Subject: Tender for vacuum ejector units, parcel robots

Dear design office,

We are the procurement team of a national postal operator. Our sorting centres are getting robots that lift parcels with suction cups. Each cup needs its own compact compressed-air vacuum ejector with suction control, blow-off, a vacuum signal and a silencer. We expect to order 5,000 units a year. Any fitter must be able to replace one with standard connections.

Units hang side by side on two M4 studs, 20 mm apart and tightened to 1 N m. Each has 22 mm of width, 260 mm of length and 95 mm of height, and may weigh 250 g. The air supply is G1/4 and the cup line G3/8, both female to ISO 228. The signal leaves by a four-pole M8 plug, to the rear; on end units it must also leave sideways.

Air is filtered, at 3 to 6 bar. At 5.2 bar we want at least 180 l/min of free suction and 75 % vacuum, for no more than 360 l/min of air. Electricity is 24 V DC, 2.5 W at most without external loads. If current fails while air is on, the parcel must stay held. Our fitters set the signal level at the unit, without a computer.

The halls are dry and dusty, up to 50 °C; we ask for IP40. Hoses get snagged, so the air inlet must take 100 N sideways.

Bids above €85 a unit will not be considered. Your prequalification form lists sheet metal work, electronics assembly, turning, die casting, plastics and rubber moulding, milling, welding and 3D printing, with outside suppliers for springs, plating, forgings and standard pneumatic parts. That suits us.

Kind regards,
Procurement, Parcel Automation

## Design

**Two valves in 22 mm**

The width decides the layout. I take 20 mm for the body, which leaves 2 mm between neighbours. Length is more generous, so the functions go in line: air inlet, valves, jet, silencer. The cup port faces up, where a row leaves it free.

The suction valve must pass over 300 l/min on very little power. A direct solenoid on a 5 mm seat would have to hold or lift 19.6 mm² × 0.6 MPa = 12 N at 6 bar. A 1 W coil in a 10 mm valve gives about 1 N. So I use two bought pilot valves and let the air move the main pistons. The pilots are 9.9 mm wide and fit side by side. The main valves don't: two guide bushes of 13.6 mm would need 27 mm. They stand one behind the other, 19 mm apart, in one supply chamber.

Each piston runs in a 10 mm bore and has a 6.8 mm nose that closes on a flat rubber ring. Supply air lifts it by the shoulder, 42 mm². At 3 bar that is 12.6 N, against 6 N of spring and an estimated 1 to 2 N of seal friction. Pilot air on the back balances the piston, and the spring shuts it.

The open position needs care, because the piston then rests on the rim of a spigot. At 6 bar, 47 N pushes it up. If air reached only the 8.4 mm circle inside the rim, 33 N plus 8.6 N of spring would not shut it. Four notches across the rim let air reach the rest of the back, and the closing force becomes about 51 N. The margin over friction is small, so this goes on the test list.

The power-failure rule settles the pilots. The suction pilot is normally closed: without current the piston's back is vented and the jet runs. The blow-off pilot is normally open, so its piston stays shut. Two identical pilots would be simpler to stock, but one of the two functions would then fail the wrong way.

**Jet and air budget**

A multi-stage ejector draws more air at low vacuum. It also needs flap valves in a stream of parcel dust. The brief asks for 180 l/min of suction from 360 l/min of air, a ratio of 0.5, which I expect one stage to reach.

At 5.2 bar gauge, choked air passes about 73 l/min per mm². A 2.5 mm throat has 4.9 mm² and uses 4.9 × 73 × 0.9 = 320 l/min. The nozzle opens to 3.5 mm and blows across a 4 mm gap into a 6 mm mixing bore, 25 mm long, followed by a cone. I estimate 210 l/min of suction and 85 % vacuum, still to be tested. Nozzle and diffuser must share one axis, so the diffuser slips over the nozzle with 0.03 mm of play. Both are turned brass; moulded bores would not hold that fit.

Blow-off air passes a separate brass jet with a 1.5 mm bore, about 1.77 × 73 × 0.8 = 103 l/min, and rises into the vacuum chamber.

**A body that suits the price**

Milled aluminium housings would need cutting from at least four faces each, and the same volume weighs 1.8 times as much. At 5,000 a year and €85 a unit, I choose injection moulding in PBT with 30 % glass. The price is a hard limit, and moulding gives chambers, lugs and most airways in one shot. It asks for draft, 0.6° here, for corings that leave moderate walls, and for slides from the ends. Seal seats stay parallel. Threads are cut afterwards.

The body splits where the jet begins. The valve housing carries a channel plate and a cover, with moulded NBR gaskets between them. At 6 bar the area out to the frame gasket's outer wall, about 520 mm², pushes up with 310 N, or 52 N for each of six 2.9 mm screws.

Hose fittings are changed and overtightened, so inlet and cup port get turned aluminium inserts with hexagons. The silencer is lightly loaded and screws straight into the plastic.

Four lugs and two 2 mm cross pins join the housings. The snagged hose pulls 76 mm from the pins: 100 N × 76 mm / 16 mm between the lug pairs gives 475 N a side. Over two lugs, each 4 mm thick, that is about 30 MPa of bearing if they share evenly.

The M4 studs pass across the foot. At 1 N m a stud clamps with about 1 / (0.2 × 0.004) = 1,250 N. The foot is hollow, so each hole has a boss 9.2 mm wide across the foot. Its 57 mm² sees 22 MPa.

**The signal and its cable**

A fixed switch would need different versions for end units. Mine turns on a hub, from -121° to 121°, braked by an O-ring. It stands on a post in front of the pilots, with its plug running back over them. A hollow brass stem clamps the post and carries the vacuum up to the pressure cell. A clip holds the switch; drawn out, it lets the switch lift off and uncovers the pilots' screws.

The fitter sets the level with a teach button in a clear lid. The plug's flange is wedged in the case, so the cable nut's torque does not reach the solder. The board loses an estimated 0.5 W at full output load and runs some 30 K above the air. That means 80 °C in a hot hall, so I specify parts rated for 85 °C.

**Putting it together**

Seat rings, bushes, pistons and springs drop into the valve housing from above. Gasket, plate, second gasket and cover follow, then six screws and the inlet. Diffuser, nozzle and blow-off jet go into the ejector housing from the seam. The housings close on them and the pins go in. Then come the cup port with its screen, the pilots, post, stem, hub, switch, clip and silencer.

Silencer, switch and pilots come off without parting the housings. The nozzle is reached only by driving out the pins. I accept that, since it has no moving parts.

**Against the brief**

- Width: met, 20 mm, and 20.8 mm over the cup port's collar. Length: met, 235.5 mm with silencer. Height: met, 82.8 mm over the switch.
- Mass: met, 220 g.
- Studs: 4.2 mm holes, 20 mm apart, met. The bosses' creep under 22 MPa is to be tested.
- G1/4, G3/8 and four-pole M8: threads met, standard fittings on both air ports only in part. A 19 mm hexagon alone would leave the cup port a sealing face 1 mm wide, so the insert ends in a round collar of 20.8 mm, with a face of 1.9 mm. The clip comes out above it, and the switch's corners pass it by about 0.3 mm. A 21 mm washer overhangs the face by 0.2 mm a side; fittings with wider ones will not seat fully. The inlet's face ends at 16.9 mm, so an 18 mm washer, usual for G1/4, overhangs it by 0.55 mm a side; that insert needs a round collar too. In a row the cup fitting must also turn within 22 mm, which rules out a 22 mm hexagon. For rows I ask the buyer whether fittings with 19 mm hexagons, 21.9 mm over the corners, will do.
- Cable to the rear, and sideways on end units: met. The switch is turned before the cup fitting goes in, as the corners of a 19 mm hexagon can stand about 0.4 mm in its way. Inside a row the neighbours block the swivel, so the switch must be lifted off for pilot service. The cup fitting comes out first, as it stands in the way of the clip.
- 3 to 6 bar: at 3 bar the forces suffice, 12.6 N against at most 8 N. At 6 bar that isn't shown: 51 N must beat 47 N plus a friction I only estimate. It must be measured before release; if it nears 4 N, the spigot's notches must be widened. Switching and the housings' strength under pressure are to be tested.
- Air use: 320 l/min by calculation, to be confirmed. Suction and vacuum: to be tested.
- Power: met at 24 V, 2 × 1 W for the coils and less than 0.5 W for the switch without load.
- Parcel held without current: met while air is on. There is no check valve, so losing the air drops the parcel. The machine's stop circuit vents the air, so a stop does too. That can hurt someone, so the manual must call for a fence round the robot that keeps people clear of wherever a carried parcel can fall or fly. This stays open: I ask the buyer whether every robot has one; if not, one must be put up before the units are used, as even a check valve would hold a leaky carton only briefly.
- Level set at the unit: met, by the teach button.
- 50 °C and IP40: to be tested. The board's 5 K of room rests on estimates; if it runs hotter, its parts need a higher rating. The output overload trip comes earlier when hot, at an estimated 0.3 A against 0.2 A of rated load.
- 100 N at the inlet: to be tested; the bearing in the lugs is calculated, the pins' bending and their hold in the ejector housing are not. Both must be worked out before release; if the slotted pins are too weak, solid ones must replace them.
- Volume: the moulded and turned pieces suit 5,000 a year.
- €85: not costed; pieces, moulds and assembly must be priced before I bid. Moulded housings, bought pilots and one switch version for all positions serve it.

Blow-off has no throttle, and part of its air escapes through the diffuser and silencer. Changing its strength means changing the jet.

design.py (build123d, millimetres) builds the pieces and their assembly, and ends with product, the parts list, where each made piece names the folder of its shop programs. Its other words: bodies: what moves as one, the first standing still; joins: how the copies of a body hold; joints: a tree, each at 0 in the pose drawn; holds_by: the pair that keeps a setting, or hand, or load; flexible: thin and springy; stops: copies that meet at the end of a range; springs: their two ends; order: each copy with the way it comes from, and how far; show: about six seconds of the product at work; yearly: how many are made in a year; spec: the ratings, loads, sizes and flows of such a product; drives: what moves each axis. Part 1 of 2:

FILE: design.py
"""Compact single-stage vacuum ejector: 2.5 mm nozzle, suction (normally open) and blow-off valves, vacuum switch.

X runs from the inlet face to the silencer, Z up from the base."""
from functools import cache
from math import radians, tan

from build123d import *


# ---- All pieces ----
WIDTH = 20
CORNER_R = 1
DRAFT = 0.6  # degrees, on corings and on walls that run along a pull; seal seats are parallel
SLOPE = tan(radians(DRAFT))
POCKET_R = 1
LEAD_IN = 0.4
SEAT_GAP = 0.3  # under a spigot
PLAY, SEAT_PLAY = 0.1, 0.2  # on the diameter, off the shaft: in a turned bore, in a moulded one
SQUEEZE = 0.8  # what is left of an O-ring's cord
CORD, FINE_CORD = 1.5, 1
GROOVE_W, FINE_GROOVE_W = 2, 1.4
JET_Z = 18
INLET_Z = 26
TOP_Z = 51
PANEL_DEPTH = 0.4
RIB_W, RIB_H, RIB_PITCH = 2.9, 0.25, 4.25
RIB_FOOT_Z, RIB_TOP_Z, RIB_RAMP = 12.5, 25, 2.5

# ---- Port inserts: pipe threads to ISO 228 ----
G14_D, G14_CORE = 13.157, 11.8  # G1/4
G38_D, G38_CORE = 16.662, 15.25  # G3/8
PIPE_PITCH = 1.337  # 19 threads an inch
PIPE_DEPTH, PIPE_CORE_DEPTH = 10, 12.2
DRILL_CONE = tan(radians(31))  # of a 118 degree point
INLET_AF, INLET_D, INLET_L = 17, 19, 13.5
PORT_AF, PORT_D, PORT_L = 19, 20.8, 14.5
PORT_COLLAR = 2  # the vacuum insert's end stays round above its flats, as wide as the switch's corners allow
PORT_CHAMFER, PORT_MOUTH = 1.3, 0.1  # the inlet's end face runs out to the flats, as a fitting's seal needs all of it
PORT_TURN = -5  # where its thread leaves the hexagon
INLET_BORE, PORT_BORE = 8, 9.5
SPIGOT_D, SPIGOT_PITCH = 14, 1  # M14 x 1
INLET_SPIGOT_L, PORT_SPIGOT_L = 9.5, 17  # the inlet's ends short of the blow-off valve
SOCKET_SEAL_D, SOCKET_SEAL_L, SOCKET_CORE = 15, 2.2, 13
INLET_SOCKET_L, PORT_SOCKET_L = INLET_SPIGOT_L + SPIGOT_PITCH, PORT_SPIGOT_L + SPIGOT_PITCH
SCREEN_D, SCREEN_SEAT_D, SCREEN_RIM, SCREEN_T = 11.5, 11.3, 1.2, 0.25

# ---- Valve block: X from its rear face ----
BLOCK_X, BLOCK_L = INLET_L, 60
HOUSING_H, PLATE_H = 39, 5
COVER_Z = HOUSING_H + PLATE_H
COVER_H = TOP_Z - COVER_Z
PANEL_L, BLOCK_RIBS = 48, 11
SCREW_XS, SCREW_Y = (5.5, 30.5, 49.5), 7
SCREWS = [(x, y) for x in SCREW_XS for y in (-SCREW_Y, SCREW_Y)]
SCREW_D, SCREW_L, SCREW_SEAT_D, SCREW_SINK = 2.9, 16, 6.2, 2.6
SCREW_CLEAR, SCREW_PILOT, SCREW_DEPTH = 3.3, 2.4, 7.2
LUG_L, LUG_H, LUG_GAP = 6, 5.5, 0.1
LUG_T = 4  # each pin fills both its lugs
PIN_D, PIN_L, PIN_WALL, PIN_X, PIN_ZS = 2, WIDTH, 0.2, 2.6, (9.8, 28)
NOTCH_W, NOTCH_H = 1.2, 0.5
NUB_X, NUB_Y, NUB_L, NUB_W, NUB_H = 44, 4.6, 3, 1.6, 1  # on the cover, in front of the blow-off pilot
BLOW_X, SUCK_X = 21, 40  # the main valves
VALVE_XS = (SUCK_X, BLOW_X)
CHAMBER_D, CHAMBER_Z, LINK_W, FEED_X = 13.8, 25.5, 4.6, 48.2  # the supply chamber
WINDOW_X, WINDOW_W, WINDOW_H = 12, 8, 4.8  # from the inlet into that chamber
WELL_D, OUTLET_D = 5.4, 4.6
BLOW_Z, BLOW_WAY_D = 4.7, 4.4
DOWELS, DOWEL_D, DOWEL_L = [(2.5, 0), (57, 0)], 2, 1.5
# Corings as (x0, x1, y0, y1, depth); those off the middle stand on both sides
HOUSING_TOP_POCKETS = [(2, 10.6, -3.8, 3.8, 4), (9, 12.6, 5.2, 7.6, 7), (28, 33, -1.9, 1.9, 30), (53.6, 58, -7.6, 7.6, 14),
                       (53.6, 58, 5.2, 7.6, 16.5)]
# The plate's pegs enter those corings before the springs touch it
PLATE_PEGS = [(9.6, 12, 5.3, 7.5, 5.8), (53.7, 57.9, 5.3, 7.5, 5.8)]
HOUSING_BASE_POCKETS = [(2, 16.3, -7.6, 7.6, 17), (4, 16, 5.2, 7.6, 19), (13.3, 16, 4.4, 7.6, 23.6), (13.3, 53, 5, 7.6, 19.4),
                        (26, 35, 4.4, 7.6, 23.6), (28.6, 32.4, 4.4, 7.6, 30), (45, 51.5, 4.4, 7.6, 23.6), (48, 51.5, 4.4, 7.6, 30),
                        (50, 58, 4.4, 7.6, 13.4)]
WEB_POCKET_W, WEB_POCKET_H, WEB_POCKET_Z, WEB_POCKET_L = 5, 3, 10.1, 24.5
LID_POCKETS = [(5, 17.5, -2.6, 2.6), (10, 26, 3.8, 8), (42.6, 45.2, 2.8, 8), (51.3, 54.6, -2.4, 2.4), (54.2, 58, 3.6, 8)]
PLATE_POCKET_DEPTH, COVER_POCKET_DEPTH = 2.2, 4.8
COVER_POCKETS = [*[(*row, COVER_POCKET_DEPTH) for row in LID_POCKETS], (43.5, 51, 2.3, 4.4, 3.4)]
COVER_TOP_POCKETS = [(19, 33.5, -2.2, 2.2, 4.6), (38.6, 41.4, -1.9, 1.9, 4.6)]  # under the pilots

# ---- Main valves: Z from the chamber's floor ----
# With its back vented, supply air lifts the piston by its 42 mm2 shoulder: 12.6 N at 3 bar. With pilot air on its back it is balanced,
# and the spring (8.6 to 6 N) takes it to the seat, where the pressure holds it. Its greased lip ring rubs with an estimated 1 to 2 N.
BORE, STROKE = 10, 2
# The seat is a flat rubber ring that lies on the floor of its socket, clamped all round under the bush. The bush stands on nothing else,
# and its top ring seals radially, so the plate lands on the housing alone.
SEAT_D, SEAT_RING_D, SEAT_RING_H, SEAT_SOCKET_D, SEAT_SOCKET_L = 5, 10.6, 2.5, 11, 4.3
BUSH_SPIGOT_L = SEAT_SOCKET_L - SQUEEZE * SEAT_RING_H
BUSH_D, BUSH_FLANGE_D, BUSH_FLANGE_H, BUSH_THROAT_D = 11.6, CHAMBER_D - SEAT_PLAY, 2.6, 8.6
BUSH_H = HOUSING_H - CHAMBER_Z
BUSH_STEP_Z, BUSH_HOLE_D, BUSH_HOLE_Z = 2, 3, 2.2  # the side holes break through the step, so air always reaches the piston's shoulder
STOP_D, STOP_H, STOP_RIM = 9.6, 2.6, 0.6  # the plate's spigot that ends the stroke
STOP_NOTCH_W = 1.2  # four notches cross its rim, so pilot air reaches the whole back of the open piston
TOP_SEAT_D, TOP_SEAT_L = STOP_D + 2 * SQUEEZE * CORD, 1.9
PISTON_H = BUSH_H - BUSH_STEP_Z - STOP_H - STROKE
PISTON_D, PISTON_GROOVE_Z = BORE - PLAY, 2.6
PISTON_ROOT_D, LIP_RING_H, LIP_GROOVE_W, LIP_SPREAD = 7, 2.1, 2.5, 0.15  # a pneumatic lip ring 10 x 7 x 2.1
NOSE_D, NOSE_L = 6.8, BUSH_STEP_Z + BUSH_SPIGOT_L
SPRING_SEAT_D, SPRING_SINK, SPRING_RISE, SPRING_LEAD_IN = 5.2, 4.4, 1, 0.25
SPRING_D, SPRING_WIRE, SPRING_COILS, SPRING_FREE = 5, 0.55, 7, 14.6
SPRING_L = SPRING_SINK + STROKE + STOP_H + SPRING_RISE

# ---- Gaskets and pilot air ----
BEAD_W, BEAD_GAP = 1, 0.3
FRAME_KERB_W, FRAME_KERB_H, FRAME_GROOVE_W, FRAME_H = 0.5, 0.7, 1.35, 2  # the groove is in the housing's top; the air presses the gasket to its high wall
CELL_W, CHANNEL_H, CHANNEL_GROOVE = 2, 1.5, 1.2
ISLAND_W, ISLAND_H = 1.6, 0.6  # in each cell of the gasket; its webs lean on them
AIR_D = 1.2
PAD_W, PAD_HOLE, PAD_H = 3.6, 1.9, 2  # moulded to 0.1, and squeezed by 0.4

# ---- Pilots: 10 mm miniature valves, three ports in line, two M1.6 screws 6.8 apart; origin under the middle port ----
PILOT_X, PILOT_Y = 36.8, 5
PILOT_W, PILOT_H, PILOT_REAR, PILOT_FRONT, PILOT_AXIS = 9.9, 13.5, -21.8, 5.5, 6.8
PILOT_PORT_PITCH = 3
PILOT_SCREW_Y, PILOT_SCREW_D, PILOT_SCREW_L, PILOT_SCREW_SINK = 3.4, 1.6, 16, 1.3
PILOT_SCREW_PILOT, PILOT_SCREW_DEPTH = 1.3, 4.6
PILOT_SCREWS = [(PILOT_X, side * PILOT_Y + y) for side in (-1, 1) for y in (-PILOT_SCREW_Y, PILOT_SCREW_Y)]
END_PLUG_D, END_PLUG_L = 6.5, 1.2
TOP_PLATE_REAR, TOP_PLATE_T, TOP_PLATE_INSET = -6, 0.3, 0.4
TOP_NOTCH_X, TOP_NOTCH = -4.5, 1.2
PILOT_SEAM, PILOT_MARK_X, PILOT_MARK_D = 0.15, -3, 2
OVERRIDE_X, OVERRIDE_D, OVERRIDE_TRAVEL = -3.6, 3, 0.6
COIL_D, COIL_REAR, COIL_FRONT, ARMATURE_D, ARMATURE_STROKE, POPPET_L = 8.2, -20.8, -8.3, 3.6, 0.4, 1.6
OPEN_SEAT_X, OPEN_HEAD_L = 1.5, 0.8  # the normally open pilot's seats face outward, and its poppet has a head for each
HOOD_FRONT, HOOD_FRONT_Z, HOOD_REAR_Z = -7.3, 16, 18.8
SOCKET_REAR, SOCKET_FRONT, SOCKET_W, SOCKET_Z, SOCKET_ROOF, SOCKET_TOP = -25.8, -17, 8, 15.5, 19.9, 21
CONTACT_Z, CONTACT_PITCH = 17.8, 2.54
PILOT_FEED_X = PILOT_X + PILOT_PORT_PITCH
SUCK_HOLE = (PILOT_X, -1.5)
AIR_HOLES = [(FEED_X, 0), SUCK_HOLE, (BLOW_X, 0)]
CELLS = [[(PILOT_FEED_X, -PILOT_Y), (PILOT_FEED_X, PILOT_Y)], [(PILOT_FEED_X, 0), (FEED_X, 0)],  # supply to both pilots
         [(PILOT_X, -PILOT_Y), SUCK_HOLE],  # suction pilot to its piston
         [(PILOT_X, PILOT_Y), (PILOT_X, 2.8), (PILOT_X - 2.8, 0), (BLOW_X, 0)]]  # blow-off pilot to its piston

# ---- Ejector housing: X from the seam ----
SEAM_X = BLOCK_X + BLOCK_L
TOWER_X, FOOT_L, BARREL_L, BLEND_R = 24, 44.5, 86, 2
MOUNT_D, MOUNT_XS, MOUNT_Z = 4.2, (12, 32), 5.2
PANEL_TOP_Z, PANEL_END, PANEL_ANGLE = 40.3, 77.8, 10
SIDE_RIBS, BARREL_GROOVES = 4, 10
SLOT_W, SLOT_Z, SLOT_H, SLOT_L, SLOT_RECESS = 17.4, 2.9, 2.6, 4, 0.4
NOZZLE_SEAT_D, NOZZLE_SEAT_L, DIFFUSER_SEAT_D, DIFFUSER_SEAT_L, SHOULDER_X, SHOULDER_T = 12, 4.8, 10.6, 6, 36.5, 2
EXHAUST_D, EXHAUST_THREAD_L, EXHAUST_CORE_L = 14.4, 11, 13.2
RISER_D, BLOW_END_D = 2.5, 3.2  # blow-off air rises to the vacuum chamber in line with the sensing bore
SENSE_D, SENSE_RUN_OUT = 3.2, 1.5
GATE_RELIEF_W, GATE_RELIEF_H, GATE_RELIEF = 5, 8, 0.3  # clears the gate marks of plate and cover
EJECTOR_TOP_POCKETS = [(2, 15, 5, 7.6, 18.5), (11.2, 14.2, -7.6, 7.6, 25.3), (8, 15, 5.2, 7.6, 27.5)]
# Each mounting hole runs in a boss across the whole foot: 57 mm2 and 22 MPa under an M4 screw with its washer at 1 N m
MOUNT_BOSS, MOUNT_SLOT, FOOT_ROOM = 4.6, 1.2, 7.6  # to each side of the hole's axis, and of the foot's middle
FOOT_BAYS = [(MOUNT_XS[0] + MOUNT_BOSS, MOUNT_XS[1] - MOUNT_BOSS), *[(x - MOUNT_SLOT, x + MOUNT_SLOT) for x in MOUNT_XS]]
EJECTOR_BASE_POCKETS = [(2, MOUNT_XS[0] - MOUNT_BOSS, 4.3, FOOT_ROOM, 5.2), *[(*bay, -FOOT_ROOM, FOOT_ROOM, 10.2) for bay in FOOT_BAYS],
                        *[(*bay, 5.2, FOOT_ROOM, 12.7) for bay in FOOT_BAYS], (9.5, MOUNT_XS[0], -4.6, 4.6, 10.2),
                        (MOUNT_XS[1] + MOUNT_BOSS, FOOT_L - SLOT_L, -FOOT_ROOM, FOOT_ROOM, 9.2)]

# ---- Nozzle, diffuser and blow-off jet: Z along the flow ----
THROAT_D, EXIT_D, ENTRY_D = 2.5, 3.5, 5
NOZZLE_SPIGOT_L, NECK_D, NECK_END, THROAT_END, NOZZLE_TIP, TIP_D = 5, 9, 12.5, 17.5, 23.5, 4.3
ENTRY_END = 15.5
PILOT_FIT_D, PILOT_FIT_PLAY = 7.5, 0.03
DIFFUSER_D, DIFFUSER_L, MIX_D, MIX_L, JET_GAP, CONE_D = 9.6, 60, 6, 25, 4, 8.2
MIX_START = NOZZLE_TIP - NECK_END + JET_GAP
LAND_END = SHOULDER_X - NECK_END - SEAT_GAP
SIDE_HOLE_D, SIDE_HOLE_Z = 4.5, 11
JET_SEAT_D, JET_HALF, JET_BORE, JET_RING_Z = 5, 4, 1.5, 2.3

# ---- Silencer: G3/8 male ----
SILENCER_L, COLLAR_L, TUBE_D, DOME_H, END_HOLE_D = 76, 6.5, 19.6, 2.8, 2.5
TUBE_BORE, COLLAR_BORE, COLLAR_THREAD_L = 14, 11.5, 9

# ---- Switch post, stem and flange: Z from the post's top ----
STEM_X, POST_H, POST_W, POST_HOLLOW_R = 6, 10.5, 19.4, 11
POST_WALL, POST_BOSS_D = 1.3, 11.8  # it is cored from above, on both sides of the boss
POST_FLOOR, POST_PEGS, PEG_D = 2, (13.2, 6.3), 2.4
M5_D, M5_PITCH, M5_CORE, M5_RELIEF_D, M5_RELIEF_L = 5, 0.8, 4.2, 3.9, 1.2
STEM_COLLAR_D, STEM_COLLAR_H, STEM_L, STEM_THREAD_L, STEM_BORE, STEM_KEY_L = 8.5, 1.5, 25, 10.4, 2, 3
COLLAR_Z, STUD_Z = -7, 0  # the flange seats on the stem's collar, down in the post
SHANK_D, SHANK_END_Z, SHANK_CONE = 6, -12.5, 1  # wider than the thread, which passes its O-ring without touching
STEM_CLEAR_D, STEM_CLEAR_L = SHANK_D + 0.4, 4.5  # clears the plain shank and the thread's run-out
STEM_KEY_AF = 2.05  # for a 2 mm key, 0.6 N m
STEM_SOCKET_L = STEM_L - POST_H + 1.5 * M5_PITCH
FLANGE_D, FLANGE_H, FLANGE_GAP = 9.5, 2.9, 0.2
FLANGE_AF = 8  # spanner flats on the collar, round the thread itself, 0.5 N m
# The switch swivels on the hub, braked by the hub's O-ring: it is turned to suit its cable, or aside to reach the pilots' screws.
HUB_D, HUB_H, NECK_Z, NECK_H, FLANGE_NECK_D, FLANGE_BORE = 7, 10, 4.6, 1.4, 3.8, 1.5
HUB_SEAT_D, HUB_CONE_Z, HUB_GROOVE_Z = 6, 6.7, 7.4
FLANGE_RING_D, FLANGE_TAP_Z = 7.6, STUD_Z + 2.75 * M5_PITCH  # the tap's lead runs out beyond the stud
FLANGE_DRILL_Z = FLANGE_TAP_Z + 1.5 * M5_PITCH

# ---- Vacuum switch: origin on the flange's axis, at the post's top ----
SWITCH_W, SWITCH_REAR, SWITCH_FRONT, SWITCH_WALL = 10.2, -26.5, 5.8, 1.2
CASE_FLOOR_Z, CASE_STEP_Z, CASE_RAMP = 3.7, 10.5, (-23, -16.5)
SOLE_X, SOLE_W = -9, 9.4  # the strip under the case is one with it
CASE_TOP_Z, LID_TOP_Z = 18.5, 21.3
BOSS_REAR, BOSS_TOP_Z = -HUB_D / 2 - SWITCH_WALL, 12.7  # it takes the hub from below and the pressure cell's port from above
CELL_SEAT_Z, CELL_WAY_D = 11, 3.4
CLIP_W, CLIP_FOOT_Z, CLIP_TOP_Z, CLIP_R, CLIP_RECESS, CLIP_HEAD_T = 6.4, 4.1, 9, 0.8, 1.1, 0.9  # a blade goes into the gap over the clip's head
CLIP_PRONG_Z, CLIP_PRONG_T, CLIP_SLOT_Y = NECK_Z + PLAY, NECK_H - 2 * PLAY, 1.8
CLIP_BARB, CLIP_LEAD_ANGLE, CLIP_HOOK_ANGLE = 0.5, 30, 55  # the barbs hook behind the boss: about 4 N to push in, 10 N to draw
PLUG_Z, PLUG_D, PLUG_THREAD_L, PLUG_COLLAR_D, PLUG_COLLAR_L = 15.3, 8, 7.5, 7.8, 3.5  # M8 x 1, A-coded, IEC 61076-2-104
PLUG_CRESTS, PLUG_NOSE_D, PLUG_NOSE_L = 6, 6.8, 1.2
COWL_D, COWL_L = 10.1, 2.2  # the lid's half collar over the plug
PLUG_NECK_D, PLUG_NOTCH_D, PLUG_FLOAT = 6.2, 6.35, 0.05  # it is soldered in a jig that locates the cell's port
# The plug's flange is wedged between two pads of the case, and shut in between the rear wall and the board's ledges and posts:
# the cable nut's torque and the push of plugging never reach the solder joints
PLUG_FLANGE_W, PLUG_FLANGE_H, PLUG_FLANGE_L, PLUG_GRIP = 7.4, 6.8, 1.4, 0.06
PLUG_INSERT_D, PLUG_PIN_D, PLUG_TAIL_L = 5.2, 1, 2.5
PLUG_BACK = SWITCH_WALL + PLUG_FLOAT + PLUG_FLANGE_L
PLUG_PINS = [(1.7, -0.5), (1.075, 1.45), (-1.7, -0.5), (-1.075, 1.45)]  # poles 1 to 4 as (y, z)
BUTTON_X, BUTTON_D, DISH_D, DISH_DEPTH = -6.2, 3, 6, 0.4
BUTTON_TRAVEL, TACT_L, TACT_W, TACT_BODY_H, TACT_H = 0.25, 3, 2.5, 1.2, 1.6
BOARD_REAR, BOARD_FRONT, BOARD_W, BOARD_T, BOARD_Z = -23.8, 4.3, 7.4, 0.8, PLUG_Z + 0.05
BOARD_POST_XS, BOARD_POST_L, BOARD_POST_Y = (-23.2, -3.9, 3.4), 1.2, 3
BUTTON_H = LID_TOP_Z - BOARD_Z - BOARD_T - TACT_H
BUTTON_FREE, BUTTON_RIM_D, BUTTON_RIM_T = 0.3, 4.4, 0.9  # the lid never holds the tact switch down
BUTTON_RIM_Z = BUTTON_H - SWITCH_WALL - BUTTON_FREE - BUTTON_RIM_T
CELL_BODY, CELL_H, CELL_PORT_D, CELL_PORT_L = 5, 2.5, 3, 2.4
CELL_SEAT_D = CELL_PORT_D + 2 * SQUEEZE * CORD

UP = (Align.CENTER, Align.CENTER, Align.MIN)
DOWN = (Align.CENTER, Align.CENTER, Align.MAX)


# ---- Shared sketches and features ----
def outline(points):
    with BuildSketch() as sketch:
        with BuildLine():
            Polyline(*points, close=True)
        make_face()
    return sketch.sketch


def turned(points, at=Plane.XY):
    """A body of revolution about the plane's Z from (radius, height) corners."""
    with BuildPart() as body:
        with BuildSketch(Plane.XZ):
            add(outline(points))
        revolve(axis=Axis.Z)
    return body.part.moved(at.location)


def facing(x, y, z, way):
    """The plane at a mouth, with Z into the material."""
    return Plane(origin=(x, y, z), z_dir=way)


def cored(d, start, end):
    """Corners of a drafted hole that is d wide at its start."""
    return [(d / 2, start), (d / 2 - (end - start) * SLOPE, end)]


def run_out(core, start, end, d, floor):
    """Corners of a tap drill's hole beyond its thread, and of the cored hole that it opens into."""
    return [(core / 2, start), (core / 2, end), *cored(d, end + (core - d) / 2 * DRILL_CONE, floor)]


def seat(d, depth):
    """Corners of a parallel seat with its lead-in."""
    return [(d / 2 + LEAD_IN * 0.6, 0), (d / 2, LEAD_IN * 1.5), (d / 2, depth)]


def hole(corners, at):
    return turned([(0, corners[0][1]), *corners, (0, corners[-1][1])], at)


def groove(d, bore, start, cord=CORD, width=GROOVE_W):
    """Corners of an O-ring groove in a shaft of diameter d that seals in a bore."""
    root = bore / 2 - SQUEEZE * cord
    return [(d / 2, start), (root, start), (root, start + width), (d / 2, start + width)]


def pocket(x0, x1, y0, y1, depth, way):
    with BuildPart() as core:
        with BuildSketch():
            with Locations(((x0 + x1) / 2, (y0 + y1) / 2)):
                RectangleRounded(x1 - x0, y1 - y0, POCKET_R)
        extrude(amount=way * depth)
        walls = core.faces().filter_by(lambda face: abs(face.normal_at().Z) < 0.5)
        draft(walls, Plane(origin=(0, 0, 0), z_dir=(0, 0, way)), DRAFT)
    return core.part


def pockets(rows, z, way):
    """Drafted corings from the face at z, upward (1) or downward (-1)."""
    with BuildPart() as cores:
        with Locations((0, 0, z)):
            for x0, x1, y0, y1, depth in rows:
                for sides in sorted({(y0, y1), (-y1, -y0)}):
                    add(pocket(x0, x1, *sides, depth, way))
    return cores.part


def tracks(paths, width):
    """Round-ended strips along lines."""
    with BuildSketch() as sketch:
        for path in paths:
            for a, b in zip(path, path[1:]):
                SlotCenterPoint(((a[0] + b[0]) / 2, (a[1] + b[1]) / 2), b, width)
    return sketch.sketch


def block_plan():
    with BuildSketch() as sketch:
        RectangleRounded(BLOCK_L, WIDTH, CORNER_R, align=(Align.MIN, Align.CENTER))
    return sketch.sketch


def chamber_plan(grow=0.0):
    """The supply chamber round both bushes, with its nose under the pilots' feed hole."""
    with BuildSketch() as sketch:
        with Locations(*[(x, 0) for x in VALVE_XS]):
            Circle(CHAMBER_D / 2 + grow)
        add(tracks([[(BLOW_X, 0), (FEED_X, 0)]], LINK_W + 2 * grow))
        fillet(sketch.vertices().filter_by(lambda v: v.X < FEED_X - 0.01 and abs(abs(v.Y) - LINK_W / 2 - grow) < 0.01), 2.4 - grow)
    return sketch.sketch


def channel_plan(grow=0.0):
    """The outline of the channel gasket."""
    width = CELL_W + 2 * (BEAD_W + grow)
    with BuildSketch() as sketch:
        with Locations(((PILOT_X + PILOT_FEED_X) / 2, 0)):
            RectangleRounded(PILOT_PORT_PITCH + width, 2 * PILOT_Y + width, width / 2)
        add(tracks([[(BLOW_X, 0), (FEED_X, 0)]], width))
        with Locations((PILOT_X - 1.4, 1.4)):
            SlotCenterToCenter(3, width, rotation=45)
    return sketch.sketch


def threaded_socket(depth):
    """Corners of the M14 x 1 socket of a port insert, with the seat for its O-ring."""
    return [*seat(SOCKET_SEAL_D, SOCKET_SEAL_L), (SPIGOT_D / 2, SOCKET_SEAL_L), (SPIGOT_D / 2, depth)]


def lugs(gap=0.0):
    """The four lugs that reach across the seam, X from the seam; with a gap, their recesses."""
    inner = WIDTH / 2 - LUG_T - gap
    with BuildPart() as body:
        for z in PIN_ZS:
            with BuildSketch(Plane.XY.offset(z)):
                add(outline([(-CORNER_R, inner), (0, inner), (LUG_L + gap, inner + 0.1), (LUG_L + gap, WIDTH / 2), (-CORNER_R, WIDTH / 2)]))
                mirror(about=Plane.XZ)
            extrude(amount=LUG_H / 2 + gap, both=True)
    return body.part


def side_ribs(x, count):
    """Ribs on both sunk panels, centred on x; their tops run out into the panel."""
    floor = WIDTH / 2 - PANEL_DEPTH
    with BuildPart() as ribs:
        with BuildSketch(*[Plane.YZ.offset(x + (k - (count - 1) / 2) * RIB_PITCH) for k in range(count)]):
            add(outline([(floor, RIB_FOOT_Z), (floor + RIB_H, RIB_FOOT_Z), (floor + RIB_H, RIB_TOP_Z - RIB_RAMP), (floor, RIB_TOP_Z)]))
            mirror(about=Plane.YZ)
        extrude(amount=RIB_W / 2, both=True)
    return ribs.part


# ---- Valve housing ----
@cache
def housing_top_cores():
    down = (0, 0, -1)
    top = Plane(origin=(0, 0, HOUSING_H), x_dir=(1, 0, 0), z_dir=down)
    with BuildPart() as cores:
        extrude(top * chamber_plan(), amount=BUSH_H, taper=DRAFT)
        rebate = chamber_plan(FRAME_KERB_W + FRAME_GROOVE_W)
        extrude(top * rebate, amount=SQUEEZE * FRAME_H - FRAME_KERB_H)
        extrude(top * (rebate - chamber_plan(FRAME_KERB_W)), amount=SQUEEZE * FRAME_H)
        for x, floor in ((SUCK_X, JET_Z - OUTLET_D / 2 - 0.3), (BLOW_X, BLOW_Z - BLOW_WAY_D / 2 - 0.3)):
            add(hole([*seat(SEAT_SOCKET_D, SEAT_SOCKET_L), *cored(WELL_D, SEAT_SOCKET_L, CHAMBER_Z - floor)], facing(x, 0, CHAMBER_Z, down)))
        for x, y in SCREWS:
            add(hole([(SCREW_D / 2, 0), *cored(SCREW_PILOT, 0.5, SCREW_DEPTH)], facing(x, y, HOUSING_H, down)))
        add(pockets(HOUSING_TOP_POCKETS, HOUSING_H, -1))
    return cores.part


@cache
def housing_rear_core():
    with BuildPart() as core:
        add(hole([*threaded_socket(INLET_SOCKET_L), *cored(SOCKET_CORE, INLET_SOCKET_L, WINDOW_X)], facing(0, 0, INLET_Z, (1, 0, 0))))
        with BuildSketch(Plane.YZ.offset(WINDOW_X)):
            with Locations((0, INLET_Z + WINDOW_H / 2)):
                RectangleRounded(WINDOW_W, WINDOW_H, POCKET_R)
        extrude(amount=4, taper=DRAFT)
    return core.part


@cache
def housing_front_cores():
    back = (-1, 0, 0)
    with BuildPart() as cores:
        depth = NOZZLE_SPIGOT_L + SEAT_GAP
        add(hole([*seat(BORE, depth), *cored(OUTLET_D, depth, BLOCK_L - SUCK_X)], facing(BLOCK_L, 0, JET_Z, back)))
        depth = JET_HALF + SEAT_GAP
        add(hole([*seat(JET_SEAT_D, depth), *cored(BLOW_WAY_D, depth, BLOCK_L - BLOW_X)], facing(BLOCK_L, 0, BLOW_Z, back)))
        with BuildSketch(Plane(origin=(BLOCK_L, 0, WEB_POCKET_Z), x_dir=(0, 1, 0), z_dir=back)):
            RectangleRounded(WEB_POCKET_W, WEB_POCKET_H, POCKET_R)
        extrude(amount=WEB_POCKET_L, taper=DRAFT)
    return cores.part


@cache
def make_valve_housing():
    with BuildPart() as housing:
        extrude(block_plan(), amount=HOUSING_H)
        for side in (-1, 1):  # sunk panels with their ribs
            with Locations((BLOCK_L / 2, side * (WIDTH - PANEL_DEPTH) / 2, RIB_FOOT_Z)):
                Box(PANEL_L, PANEL_DEPTH, HOUSING_H - RIB_FOOT_Z, align=UP, mode=Mode.SUBTRACT)
        add(side_ribs(BLOCK_L / 2, BLOCK_RIBS))
        with Locations((BLOCK_L, 0, 0)):
            add(lugs())
        with Locations(*[(BLOCK_L + PIN_X, 0, z) for z in PIN_ZS]):
            Cylinder(PIN_D / 2, WIDTH, rotation=(90, 0, 0), mode=Mode.SUBTRACT)
        for cores in (housing_top_cores(), pockets(HOUSING_BASE_POCKETS, 0, 1), housing_rear_core(), housing_front_cores()):
            add(cores, mode=Mode.SUBTRACT)
    return housing.part


# ---- Channel plate, cover and gaskets ----
@cache
def make_channel_plate():
    with BuildPart() as plate:
        extrude(block_plan(), amount=PLATE_H, taper=DRAFT)
        add(pockets(PLATE_PEGS, 0, -1))
        chamfer(plate.edges().group_by(Axis.Z)[0], LEAD_IN)
        stop, rim, seat_r, face = STOP_D / 2, STOP_D / 2 - STOP_RIM, SPRING_SEAT_D / 2, LEAD_IN - STOP_H
        with Locations(*[(x, 0) for x in VALVE_XS]):  # over each bush a spigot: it enters the top ring, stops the piston and seats the spring
            add(turned([(seat_r, 0), (stop, 0), (stop, 0.5 - STOP_H), (stop - 0.25, -STOP_H), (rim, -STOP_H), (rim, face),
                        (seat_r + SPRING_LEAD_IN, face), (seat_r, face + SPRING_LEAD_IN)]))
            Cylinder(seat_r, SPRING_RISE, align=UP, mode=Mode.SUBTRACT)
        with Locations(*[(x, 0, face) for x in VALVE_XS]):  # the notches in each rim
            for turn in (0, 90):
                Box(BORE, STOP_NOTCH_W, STOP_H + face, rotation=(0, 0, turn), align=DOWN, mode=Mode.SUBTRACT)
        extrude(Plane.XY.offset(PLATE_H) * channel_plan(BEAD_GAP / 2), amount=-CHANNEL_GROOVE, mode=Mode.SUBTRACT)
        with BuildSketch(Plane.XY.offset(PLATE_H - CHANNEL_GROOVE)):
            add(tracks(CELLS, ISLAND_W))
            with Locations(*AIR_HOLES):
                Circle(CELL_W / 2, mode=Mode.SUBTRACT)
        extrude(amount=ISLAND_H)
        add(pockets([(*row, PLATE_POCKET_DEPTH) for row in LID_POCKETS], PLATE_H, -1), mode=Mode.SUBTRACT)
        for x, y in AIR_HOLES:
            add(hole(cored(AIR_D, 0, PLATE_H + STOP_H), facing(x, y, PLATE_H, (0, 0, -1))), mode=Mode.SUBTRACT)
        for x, y in SCREWS:
            add(hole(cored(SCREW_CLEAR, 0, PLATE_H), facing(x, y, 0, (0, 0, 1))), mode=Mode.SUBTRACT)
        for x, y in DOWELS:
            add(hole([(DOWEL_D / 2 + 0.3, 0), (DOWEL_D / 2, 0.3), (DOWEL_D / 2, DOWEL_L + 1)], facing(x, y, PLATE_H, (0, 0, -1))), mode=Mode.SUBTRACT)
        with Locations((SCREW_XS[1], (-SCREW_Y - WIDTH / 2) / 2, 0)):  # the notch in the seam
            Box(NOTCH_W, WIDTH / 2 - SCREW_Y, NOTCH_H, align=UP, mode=Mode.SUBTRACT)
    return plate.part


def cover_top_cuts():
    """Screw seats, gasket seats, vents and corings in the cover's top."""
    top = Plane.XY.offset(COVER_H)
    with BuildPart() as cuts:
        extrude(top * tracks([[(x, y), (x, 2 * y)] for x, y in SCREWS], SCREW_SEAT_D), amount=-SCREW_SINK)
        for y in (-PILOT_Y, PILOT_Y):
            extrude(top * tracks([[(PILOT_X, y), (PILOT_FEED_X, y)]], PAD_W + SEAT_PLAY), amount=-SQUEEZE * PAD_H)
            vent = [(PILOT_X - PILOT_PORT_PITCH, y), (SCREW_XS[1], y * SCREW_Y / PILOT_Y)]
            extrude(top * tracks([vent], AIR_D), amount=-1)
        add(pockets(COVER_TOP_POCKETS, COVER_H, -1))
        for x, y in PILOT_SCREWS:
            add(hole(cored(PILOT_SCREW_PILOT, 0, PILOT_SCREW_DEPTH), facing(x, y, COVER_H, (0, 0, -1))))
    return cuts.part


@cache
def make_cover():
    with BuildPart() as cover:
        extrude(block_plan(), amount=COVER_H, taper=DRAFT)
        chamfer(cover.faces().sort_by(Axis.Z)[-1].edges(), 0.25)
        with BuildSketch(Plane.XY.offset(COVER_H)):
            with Locations((NUB_X, NUB_Y)):
                RectangleRounded(NUB_L, NUB_W, 0.4)
        extrude(amount=NUB_H, taper=DRAFT)
        add(cover_top_cuts(), mode=Mode.SUBTRACT)
        add(pockets(COVER_POCKETS, 0, 1), mode=Mode.SUBTRACT)
        for x, y in SCREWS:
            add(hole(cored(SCREW_CLEAR, 0, COVER_H), facing(x, y, 0, (0, 0, 1))), mode=Mode.SUBTRACT)
        for x in (PILOT_X, PILOT_FEED_X):
            for y in (-PILOT_Y, PILOT_Y):
                add(hole(cored(AIR_D + 0.1, 0, COVER_H), facing(x, y, 0, (0, 0, 1))), mode=Mode.SUBTRACT)
        peg = (DOWEL_D - SEAT_PLAY) / 2
        for x, y in DOWELS:
            add(hole([(peg, 0), (peg, DOWEL_L - 0.3), (peg - 0.3, DOWEL_L)], facing(x, y, 0, (0, 0, -1))))
    return cover.part


def make_frame_gasket():
    inside = FRAME_KERB_W + (FRAME_GROOVE_W - BEAD_W) / 2
    with BuildPart() as gasket:
        extrude(chamber_plan(inside + BEAD_W) - chamber_plan(inside), amount=FRAME_H)
    return gasket.part


def make_seat_ring():
    with BuildPart() as ring:
        Cylinder(SEAT_RING_D / 2, SEAT_RING_H, align=UP)
        Cylinder(SEAT_D / 2, SEAT_RING_H, align=UP, mode=Mode.SUBTRACT)
    return ring.part


def make_channel_gasket():
    with BuildPart() as gasket:
        extrude(channel_plan(), amount=CHANNEL_H)
        extrude(tracks(CELLS, CELL_W), amount=CHANNEL_H, mode=Mode.SUBTRACT)
    return gasket.part


def make_pilot_gasket():
    with BuildPart() as gasket:
        with BuildSketch():
            SlotCenterToCenter(PILOT_PORT_PITCH, PAD_W)
            with GridLocations(PILOT_PORT_PITCH, 0, 2, 1):
                Circle(PAD_HOLE / 2, mode=Mode.SUBTRACT)
        extrude(amount=PAD_H)
    return gasket.part


# ---- Ejector housing ----
def tower_plan(radius):
    with BuildSketch() as sketch:
        Rectangle(TOWER_X, 2 * radius, align=(Align.MIN, Align.CENTER))
        with Locations((TOWER_X, 0)):
            Circle(radius)
    return sketch.sketch


def panel_edge(x, z):
    """Height of a panel's edge that starts at z beside the lugs."""
    return z + (x - LUG_L) * tan(radians(PANEL_ANGLE))


def ejector_panel_body():
    """Tower and barrel at the level of the sunk panel, blended into each other."""
    radius = WIDTH / 2 - PANEL_DEPTH
    with BuildPart() as body:
        extrude(Plane.XY.offset(1) * tower_plan(radius), amount=TOP_Z - 2)
        with BuildSketch(Plane.YZ.offset(TOWER_X)):
            with Locations((0, JET_Z)):
                Circle(radius - 0.05)
        extrude(amount=BARREL_L - TOWER_X - 1)
        crotch = body.edges().filter_by(GeomType.BSPLINE)
        fillet(crotch, BLEND_R)
        for k in range(BARREL_GROOVES):
            end = PANEL_END - k * RIB_PITCH
            start, floor = end - RIB_PITCH + RIB_W, radius - RIB_H - 0.05
            add(turned([(floor, start), (floor, end), (radius, end), (radius, start)], facing(0, 0, JET_Z, (1, 0, 0))), mode=Mode.SUBTRACT)
        add(side_ribs(LUG_L + RIB_PITCH * SIDE_RIBS / 2, SIDE_RIBS))
    return body.part


def ejector_frame():
    """Foot, barrel and the tower's collar at full width, open where the panel lies."""
    half, lean = WIDTH / 2, WIDTH / 2 * SLOPE
    with BuildPart() as frame:
        with BuildSketch() as foot:
            add(outline([(0, -half), (FOOT_L - lean, -half), (FOOT_L, 0), (FOOT_L - lean, half), (0, half)]))
            fillet(foot.vertices().filter_by(lambda v: v.X > 0 and abs(v.Y) > 1), CORNER_R)
        extrude(amount=JET_Z)
        with BuildSketch(Plane.YZ):
            with Locations((0, JET_Z)):
                Circle(half)
        extrude(amount=BARREL_L)
        Box(TOWER_X / 2, WIDTH, TOP_Z, align=(Align.MIN, Align.CENTER, Align.MIN))
        extrude(Plane.XY.offset(PANEL_TOP_Z - 1) * tower_plan(half), amount=TOP_Z - PANEL_TOP_Z + 1)
        with BuildSketch(Plane.XZ):
            add(outline([(LUG_L, RIB_FOOT_Z), (PANEL_END, panel_edge(PANEL_END, RIB_FOOT_Z)),
                         (PANEL_END, panel_edge(PANEL_END, PANEL_TOP_Z)), (LUG_L, PANEL_TOP_Z)]))
        extrude(amount=WIDTH, both=True, mode=Mode.SUBTRACT)
    return frame.part


@cache
def ejector_rear_cores():
    ahead = (1, 0, 0)
    with BuildPart() as cores:
        seat_start, tail = SHOULDER_X - DIFFUSER_SEAT_L, DIFFUSER_D / 2 + 0.1
        add(hole([*seat(NOZZLE_SEAT_D, NOZZLE_SEAT_L), cored(NOZZLE_SEAT_D, NOZZLE_SEAT_L, seat_start)[-1], (DIFFUSER_SEAT_D / 2, seat_start + 2 * LEAD_IN),
                  (DIFFUSER_SEAT_D / 2, SHOULDER_X), (tail, SHOULDER_X), (tail, SHOULDER_X + SHOULDER_T)], facing(0, 0, JET_Z, ahead)))
        depth = JET_HALF + SEAT_GAP
        add(hole([*seat(JET_SEAT_D, depth), *cored(BLOW_END_D, depth, STEM_X + RISER_D / 2 + 0.2)], facing(0, 0, BLOW_Z, ahead)))
        with BuildSketch(Plane.YZ):
            with Locations((0, HOUSING_H - 0.5)):
                RectangleRounded(GATE_RELIEF_W, GATE_RELIEF_H, POCKET_R / 2, align=(Align.CENTER, Align.MIN))
        extrude(amount=GATE_RELIEF)
    return cores.part


@cache
def ejector_top_cores():
    down, drop = (0, 0, -1), TOP_Z - JET_Z
    with BuildPart() as cores:
        add(hole([*threaded_socket(PORT_SOCKET_L), *cored(SOCKET_CORE, PORT_SOCKET_L, drop)], facing(TOWER_X, 0, TOP_Z, down)))
        depth, clear = STEM_SOCKET_L, STEM_CLEAR_D / 2
        add(hole([*seat(SHANK_D + 2 * SQUEEZE * FINE_CORD, FINE_GROOVE_W), (clear, FINE_GROOVE_W), (clear, STEM_CLEAR_L), (M5_D / 2, STEM_CLEAR_L),
                  (M5_D / 2, depth), *run_out(M5_CORE, depth, depth + SENSE_RUN_OUT, SENSE_D, drop - NOZZLE_SEAT_D / 2 + 0.5)],
                 facing(STEM_X, 0, TOP_Z, down)))
        add(pockets(EJECTOR_TOP_POCKETS, TOP_Z, -1))
    return cores.part


@cache
def ejector_base_cores():
    """The foot's corings. Between the side walls each mounting hole is an arch, open to the base, with a slot in its crown."""
    half = (MOUNT_D + PLAY) / 2
    with BuildPart() as arch:
        with BuildSketch(Plane.XZ):
            with Locations((0, MOUNT_Z)):
                Circle(half)
            add(outline([(-half - MOUNT_Z * SLOPE, 0), (half + MOUNT_Z * SLOPE, 0), (half, MOUNT_Z), (-half, MOUNT_Z)]))
        extrude(amount=WIDTH / 2, both=True)
        add(pocket(-MOUNT_BOSS, MOUNT_BOSS, -FOOT_ROOM, FOOT_ROOM, MOUNT_Z + MOUNT_D, 1), mode=Mode.INTERSECT)
    with BuildPart() as cores:
        add(pockets(EJECTOR_BASE_POCKETS, 0, 1))
        with Locations(*[(x, 0) for x in MOUNT_XS]):
            add(arch.part)
    return cores.part


@cache
def ejector_front_core():
    """The G3/8 exhaust thread, and the room round the diffuser's tail."""
    return hole([(G38_D / 2 + LEAD_IN, 0), (G38_D / 2, LEAD_IN), (G38_D / 2, EXHAUST_THREAD_L),
                 *run_out(G38_CORE, EXHAUST_THREAD_L, EXHAUST_CORE_L, EXHAUST_D, BARREL_L - SHOULDER_X - SHOULDER_T)], facing(BARREL_L, 0, JET_Z, (-1, 0, 0)))


@cache
def ejector_slot_core():
    """The slot in the foot's end, and the shallow recess above it."""
    end = Plane(origin=(FOOT_L, 0, SLOT_Z), x_dir=(0, -1, 0), z_dir=(-1, 0, 0))
    with BuildPart() as core:
        with BuildSketch(end):
            Rectangle(SLOT_W, JET_Z - SLOT_Z, align=(Align.CENTER, Align.MIN))
            with Locations((0, JET_Z - SLOT_Z)):
                Circle(WIDTH / 2 + 0.5, mode=Mode.SUBTRACT)
        extrude(amount=SLOT_RECESS)
        with BuildSketch(end):
            Rectangle(SLOT_W, SLOT_H, align=(Align.CENTER, Align.MIN))
        extrude(amount=SLOT_L + 0.2, taper=DRAFT)
    return core.part


@cache
def ejector_moulding():
    with BuildPart() as housing:
        add(ejector_frame())
        add(ejector_panel_body())
        add(lugs(LUG_GAP), mode=Mode.SUBTRACT)
        with Locations(*[(PIN_X, 0, z) for z in PIN_ZS]):
            Cylinder(PIN_D / 2, WIDTH, rotation=(90, 0, 0), mode=Mode.SUBTRACT)
        for x in MOUNT_XS:  # clear for M4
            for side in (-1, 1):
                add(hole(seat(MOUNT_D, WIDTH / 2), facing(x, side * WIDTH / 2, MOUNT_Z, (0, -side, 0))), mode=Mode.SUBTRACT)
        for cores in (ejector_rear_cores(), ejector_top_cores(), ejector_base_cores(), ejector_front_core(), ejector_slot_core()):
            add(cores, mode=Mode.SUBTRACT)
    return housing.part


@cache
def make_ejector_housing():
    with BuildPart() as housing:
        add(ejector_moulding())
        with Locations((STEM_X, 0, BLOW_Z)):  # drilled through the sensing bore, so it needs no plug
            Cylinder(RISER_D / 2, JET_Z - BLOW_Z, align=UP, mode=Mode.SUBTRACT)
    return housing.part


def post_corings():
    """The two pockets in the post's top, between its walls and its boss."""
    with BuildPart() as corings:
        with BuildSketch(Plane.XY.offset(POST_H)) as plan:
            with Locations(((WIDTH - POST_W) / 2 + POST_WALL, 0)):
                Rectangle(TOWER_X - 1, POST_W / 2 - POST_WALL, align=(Align.MIN, Align.MIN))
            for x, radius in ((TOWER_X, POST_HOLLOW_R + POST_WALL), (STEM_X, POST_BOSS_D / 2)):
                with Locations((x, 0)):
                    Circle(radius, mode=Mode.SUBTRACT)
            fillet(plan.vertices(), POCKET_R / 2)
        extrude(amount=POST_FLOOR - POST_H)
        walls = corings.faces().filter_by(lambda face: abs(face.normal_at().Z) < 0.5)
        draft(walls, Plane(origin=(0, 0, POST_H), z_dir=(0, 0, -1)), DRAFT)
        mirror(about=Plane.XZ)
    return corings.part


@cache
def make_switch_post():
    with BuildPart() as post:
        with BuildSketch() as plan:
            with Locations(((WIDTH - POST_W) / 2, 0)):
                Rectangle(TOWER_X - 1, POST_W, align=(Align.MIN, Align.CENTER))
            with Locations((TOWER_X, 0)):
                Circle(POST_HOLLOW_R, mode=Mode.SUBTRACT)
            fillet(plan.vertices().group_by(Axis.X)[0], CORNER_R)
            fillet(plan.vertices().group_by(Axis.X)[-1], 0.5)
        extrude(amount=POST_H, taper=DRAFT)
        chamfer(post.faces().sort_by(Axis.Z)[-1].edges(), 0.25)
        add(post_corings(), mode=Mode.SUBTRACT)
        add(hole(cored(STEM_CLEAR_D, 0, POST_H), facing(STEM_X, 0, 0, (0, 0, 1))), mode=Mode.SUBTRACT)
        sink = cored(STEM_COLLAR_D + 1.5 * SEAT_PLAY, 0, STEM_COLLAR_H - COLLAR_Z)
        add(hole(sink, facing(STEM_X, 0, POST_H, (0, 0, -1))), mode=Mode.SUBTRACT)
        for side in (-1, 1):
            corners = [(PEG_D / 2, 0), (PEG_D / 2, DOWEL_L - 0.3), (PEG_D / 2 - 0.3, DOWEL_L)]
            add(hole(corners, facing(POST_PEGS[0], side * POST_PEGS[1], 0, (0, 0, -1))))
    return post.part


# ---- Turned pieces: outside and inside as (radius, z), both with z rising ----
def insert_outside(af, d, length, spigot):
    """A port insert: the hexagon stands on z = 0, the spigot points down."""
    relief = SOCKET_SEAL_D / 2 - SQUEEZE * CORD
    return [(SPIGOT_D / 2 - 0.7, -spigot), (SPIGOT_D / 2, 0.7 - spigot), (SPIGOT_D / 2, -SOCKET_SEAL_L), (relief, -SOCKET_SEAL_L), (relief, 0),
            (d / 2 - 0.5, 0), (d / 2, 0.3), (d / 2, length - PORT_CHAMFER), ((af - PLAY) / 2, length)]


def pipe_thread(d, core, length):
    return [(core / 2, length - PIPE_CORE_DEPTH), (core / 2, length - PIPE_DEPTH), (d / 2, length - PIPE_DEPTH), (d / 2, length - PORT_MOUTH),
            (d / 2 + PORT_MOUTH, length)]


INLET_OUT = insert_outside(INLET_AF, INLET_D, INLET_L, INLET_SPIGOT_L)
INLET_IN = [(INLET_BORE / 2, -INLET_SPIGOT_L), (INLET_BORE / 2, INLET_L - PIPE_CORE_DEPTH), *pipe_thread(G14_D, G14_CORE, INLET_L)]
PORT_OUT = [*insert_outside(PORT_AF, PORT_D, PORT_L, PORT_SPIGOT_L)[:-2], (PORT_D / 2, PORT_L - PORT_MOUTH), (PORT_D / 2 - PORT_MOUTH, PORT_L)]
SCREEN_Z = PORT_L - PIPE_CORE_DEPTH - SCREEN_RIM
PORT_IN = [(PORT_BORE / 2, -PORT_SPIGOT_L), (PORT_BORE / 2, SCREEN_Z), (SCREEN_SEAT_D / 2, SCREEN_Z), (SCREEN_SEAT_D / 2, SCREEN_Z + SCREEN_RIM),
           *pipe_thread(G38_D, G38_CORE, PORT_L)]

BUSH_FIT_D, TOP_SEAT_Z = SEAT_SOCKET_D - SEAT_PLAY, BUSH_H - TOP_SEAT_L
BUSH_OUT = [(BUSH_FIT_D / 2 - 0.2, -BUSH_SPIGOT_L), (BUSH_FIT_D / 2, 0.3 - BUSH_SPIGOT_L), (BUSH_FIT_D / 2, SEAT_GAP), (BUSH_D / 2, BUSH_STEP_Z / 2),
            (BUSH_D / 2, BUSH_H - BUSH_FLANGE_H - 1), (BUSH_FLANGE_D / 2, BUSH_H - BUSH_FLANGE_H), (BUSH_FLANGE_D / 2, BUSH_H)]
BUSH_IN = [(BUSH_THROAT_D / 2, -BUSH_SPIGOT_L), (BUSH_THROAT_D / 2, BUSH_STEP_Z), (BORE / 2, BUSH_STEP_Z), (BORE / 2, TOP_SEAT_Z - 0.7),
           (BORE / 2 + 0.25, TOP_SEAT_Z), (TOP_SEAT_D / 2, TOP_SEAT_Z), (TOP_SEAT_D / 2, BUSH_H - 0.4), (TOP_SEAT_D / 2 + 0.2, BUSH_H)]

LIP_HEEL_Z = PISTON_GROOVE_Z + LIP_GROOVE_W
PISTON_OUT = [(NOSE_D / 2 - 0.2, -NOSE_L), (NOSE_D / 2, 0.2 - NOSE_L), (NOSE_D / 2, 0), (PISTON_D / 2 - 0.3, 0), (PISTON_D / 2, 0.3),
              (PISTON_D / 2, PISTON_GROOVE_Z), (PISTON_ROOT_D / 2, PISTON_GROOVE_Z), (PISTON_ROOT_D / 2, LIP_HEEL_Z), (PISTON_D / 2, LIP_HEEL_Z),
              (PISTON_D / 2, PISTON_H)]
PISTON_IN = [(0, -NOSE_L), (0, PISTON_H - SPRING_SINK), (SPRING_SEAT_D / 2, PISTON_H - SPRING_SINK), (SPRING_SEAT_D / 2, PISTON_H - SPRING_LEAD_IN),
             (SPRING_SEAT_D / 2 + SPRING_LEAD_IN, PISTON_H)]

FIT_D = BORE - SEAT_PLAY
COLLAR_D, NOZZLE_FIT_D = NOZZLE_SEAT_D - SEAT_PLAY, PILOT_FIT_D - PILOT_FIT_PLAY

NOZZLE_GROOVE_ZS = (-(NOZZLE_SPIGOT_L + GROOVE_W) / 2, (NOZZLE_SEAT_L - GROOVE_W) / 2)
NOZZLE_OUT = [(FIT_D / 2 - LEAD_IN, -NOZZLE_SPIGOT_L), (FIT_D / 2, LEAD_IN - NOZZLE_SPIGOT_L), *groove(FIT_D, BORE, NOZZLE_GROOVE_ZS[0]), (FIT_D / 2, 0),
              (COLLAR_D / 2, 0), *groove(COLLAR_D, NOZZLE_SEAT_D, NOZZLE_GROOVE_ZS[1]), (COLLAR_D / 2, NOZZLE_SEAT_L - LEAD_IN),
              (COLLAR_D / 2 - LEAD_IN, NOZZLE_SEAT_L), (NECK_D / 2, NOZZLE_SEAT_L), (NECK_D / 2, NECK_END), (NOZZLE_FIT_D / 2, NECK_END),
              (NOZZLE_FIT_D / 2, THROAT_END), (TIP_D / 2, NOZZLE_TIP)]
NOZZLE_IN = [(ENTRY_D / 2, -NOZZLE_SPIGOT_L), (ENTRY_D / 2, ENTRY_END), (THROAT_D / 2, ENTRY_END + (ENTRY_D - THROAT_D) / 2 * DRILL_CONE),
             (THROAT_D / 2, THROAT_END), (EXIT_D / 2, NOZZLE_TIP)]

LAND_D, LAND_START = DIFFUSER_SEAT_D - SEAT_PLAY, LAND_END - DIFFUSER_SEAT_L
DIFFUSER_GROOVE_Z = LAND_END - (DIFFUSER_SEAT_L + GROOVE_W) / 2
DIFFUSER_OUT = [(DIFFUSER_D / 2, 0), (DIFFUSER_D / 2, LAND_START), (LAND_D / 2, LAND_START + 0.8), *groove(LAND_D, DIFFUSER_SEAT_D, DIFFUSER_GROOVE_Z),
                (LAND_D / 2, LAND_END), (DIFFUSER_D / 2, LAND_END), (DIFFUSER_D / 2, DIFFUSER_L - 0.3), (DIFFUSER_D / 2 - 0.3, DIFFUSER_L)]
DIFFUSER_IN = [(PILOT_FIT_D / 2 + 0.3, 0), (PILOT_FIT_D / 2, 0.3), (PILOT_FIT_D / 2, MIX_START - (PILOT_FIT_D - MIX_D) / 2), (MIX_D / 2, MIX_START),
               (MIX_D / 2, MIX_START + MIX_L), (CONE_D / 2, DIFFUSER_L)]

JET_D = JET_SEAT_D - SEAT_PLAY
JET_OUT = [(JET_D / 2 - 0.3, -JET_HALF), (JET_D / 2, 0.3 - JET_HALF), *groove(JET_D, JET_SEAT_D, -JET_RING_Z - FINE_GROOVE_W / 2, FINE_CORD, FINE_GROOVE_W),
           *groove(JET_D, JET_SEAT_D, JET_RING_Z - FINE_GROOVE_W / 2, FINE_CORD, FINE_GROOVE_W), (JET_D / 2, JET_HALF - 0.3), (JET_D / 2 - 0.3, JET_HALF)]
JET_IN = [(JET_BORE / 2, -JET_HALF), (JET_BORE / 2, JET_HALF)]

STEM_OUT = [(M5_D / 2 - 0.5, -STEM_L), (M5_D / 2, 0.5 - STEM_L), (M5_D / 2, SHANK_END_Z - SHANK_CONE), (SHANK_D / 2, SHANK_END_Z),
            (SHANK_D / 2, COLLAR_Z - STEM_COLLAR_H), (STEM_COLLAR_D / 2, COLLAR_Z - STEM_COLLAR_H), (STEM_COLLAR_D / 2, COLLAR_Z),
            (M5_RELIEF_D / 2, COLLAR_Z), (M5_RELIEF_D / 2, COLLAR_Z + M5_RELIEF_L), (M5_D / 2, COLLAR_Z + M5_RELIEF_L),
            (M5_D / 2, STUD_Z - 0.5), (M5_D / 2 - 0.5, STUD_Z)]
STEM_IN = [(STEM_BORE / 2, -STEM_L), (STEM_BORE / 2, STUD_Z)]

HUB_FIT_D, HUB_TIP_D = HUB_D - SEAT_PLAY, HUB_SEAT_D - SEAT_PLAY
FLANGE_RING_Z, NECK_TOP_Z = COLLAR_Z + SQUEEZE * FINE_CORD, NECK_Z + NECK_H
FLANGE_OUT = [(STEM_COLLAR_D / 2 - 0.1, COLLAR_Z), (STEM_COLLAR_D / 2, COLLAR_Z + 0.4), (STEM_COLLAR_D / 2, FLANGE_GAP), (FLANGE_D / 2, FLANGE_GAP),
              (FLANGE_D / 2, FLANGE_H), (HUB_FIT_D / 2, FLANGE_H), (HUB_FIT_D / 2, NECK_Z), (FLANGE_NECK_D / 2, NECK_Z), (FLANGE_NECK_D / 2, NECK_TOP_Z),
              (HUB_FIT_D / 2, NECK_TOP_Z), (HUB_FIT_D / 2, HUB_CONE_Z), *groove(HUB_TIP_D, HUB_SEAT_D, HUB_GROOVE_Z),
              (HUB_TIP_D / 2, HUB_H - 0.2), (HUB_TIP_D / 2 - 0.2, HUB_H)]
FLANGE_IN = [(FLANGE_RING_D / 2, COLLAR_Z), (FLANGE_RING_D / 2, FLANGE_RING_Z), (M5_D / 2, FLANGE_RING_Z), (M5_D / 2, FLANGE_TAP_Z),
             (M5_CORE / 2, FLANGE_TAP_Z), (M5_CORE / 2, FLANGE_DRILL_Z), (FLANGE_BORE / 2, FLANGE_DRILL_Z + (M5_CORE - FLANGE_BORE) / 2 * DRILL_CONE),
             (FLANGE_BORE / 2, HUB_H)]


def hexagon_insert(outside, inside, af, collar=0):
    """A turned insert with six flats, which end below its collar."""
    foot, end = outside[0][1], outside[-1][1]
    with BuildPart() as flats:
        with BuildSketch(Plane.XY.offset(foot)):
            RegularPolygon(af / 2, 6, major_radius=False)
        extrude(amount=end - foot)
        if collar:
            with Locations((0, 0, end)):
                Cylinder(af, collar, align=DOWN)
    with BuildPart() as insert:
        add(turned(outside + inside[::-1]))
        add(flats.part, mode=Mode.INTERSECT)
    return insert.part


def make_inlet_insert():
    return hexagon_insert(INLET_OUT, INLET_IN, INLET_AF)


def make_vacuum_insert():
    return hexagon_insert(PORT_OUT, PORT_IN, PORT_AF, PORT_COLLAR)


def cross_drilled(outside, inside, d, z):
    """A turned sleeve with four side holes."""
    with BuildPart() as sleeve:
        add(turned(outside + inside[::-1]))
        with Locations((0, 0, z)):
            for rotation in ((90, 0, 0), (0, 90, 0)):
                Cylinder(d / 2, WIDTH, rotation=rotation, mode=Mode.SUBTRACT)
    return sleeve.part


def make_guide_bush():
    return cross_drilled(BUSH_OUT, BUSH_IN, BUSH_HOLE_D, BUSH_HOLE_Z)


def make_diffuser():
    return cross_drilled(DIFFUSER_OUT, DIFFUSER_IN, SIDE_HOLE_D, SIDE_HOLE_Z)


def make_piston():
    return turned(PISTON_OUT + PISTON_IN[::-1])


def make_nozzle():
    return turned(NOZZLE_OUT + NOZZLE_IN[::-1])


def make_blow_off_jet():
    return turned(JET_OUT + JET_IN[::-1])


def make_switch_stem():
    with BuildPart() as stem:
        add(turned(STEM_OUT + STEM_IN[::-1]))
        with BuildSketch(Plane.XY.offset(STUD_Z)):
            RegularPolygon(STEM_KEY_AF / 2, 6, major_radius=False)
        extrude(amount=-STEM_KEY_L, mode=Mode.SUBTRACT)
    return stem.part


def make_switch_flange():
    with BuildPart() as flange:
        add(turned(FLANGE_OUT + FLANGE_IN[::-1]))
        with Locations(*[(side * (FLANGE_AF + 2) / 2, 0) for side in (-1, 1)]):  # spanner flats
            Box(2, FLANGE_D, FLANGE_H, align=UP, mode=Mode.SUBTRACT)
    return flange.part


def make_piston_spring():
    with BuildPart() as spring:
        Cylinder(SPRING_D / 2, SPRING_L, align=UP)
        Cylinder(SPRING_D / 2 - SPRING_WIRE, SPRING_L, align=UP, mode=Mode.SUBTRACT)
    return spring.part


# ---- Vacuum switch ----
def switch_plan(inset=0.0, radius=0.6):
    """The case's outline at its rim, seen from above with Z down."""
    with BuildSketch(Plane(origin=(0, 0, CASE_TOP_Z), x_dir=(1, 0, 0), z_dir=(0, 0, -1))) as sketch:
        with Locations(((SWITCH_REAR + SWITCH_FRONT) / 2, 0)):
            RectangleRounded(SWITCH_FRONT - SWITCH_REAR - 2 * inset, SWITCH_W - 2 * inset, radius)
    return sketch.sketch


def below_case(lift):
    """What lies under the case's stepped floor, or, lifted by the wall, under its inside."""
    rear, front, sole = SWITCH_REAR - 1, SWITCH_FRONT + 1, SOLE_X + lift
    with BuildPart() as below:
        with BuildSketch(Plane.XZ):
            add(outline([(rear, 0), (front, 0), (front, FLANGE_H + lift), (sole, FLANGE_H + lift), (sole - 0.1, CASE_FLOOR_Z + lift),
                         (CASE_RAMP[1] + lift * 0.4, CASE_FLOOR_Z + lift), (CASE_RAMP[0] + lift * 0.4, CASE_STEP_Z + lift), (rear, CASE_STEP_Z + lift)]))
        extrude(amount=SWITCH_W, both=True)
    return below.part
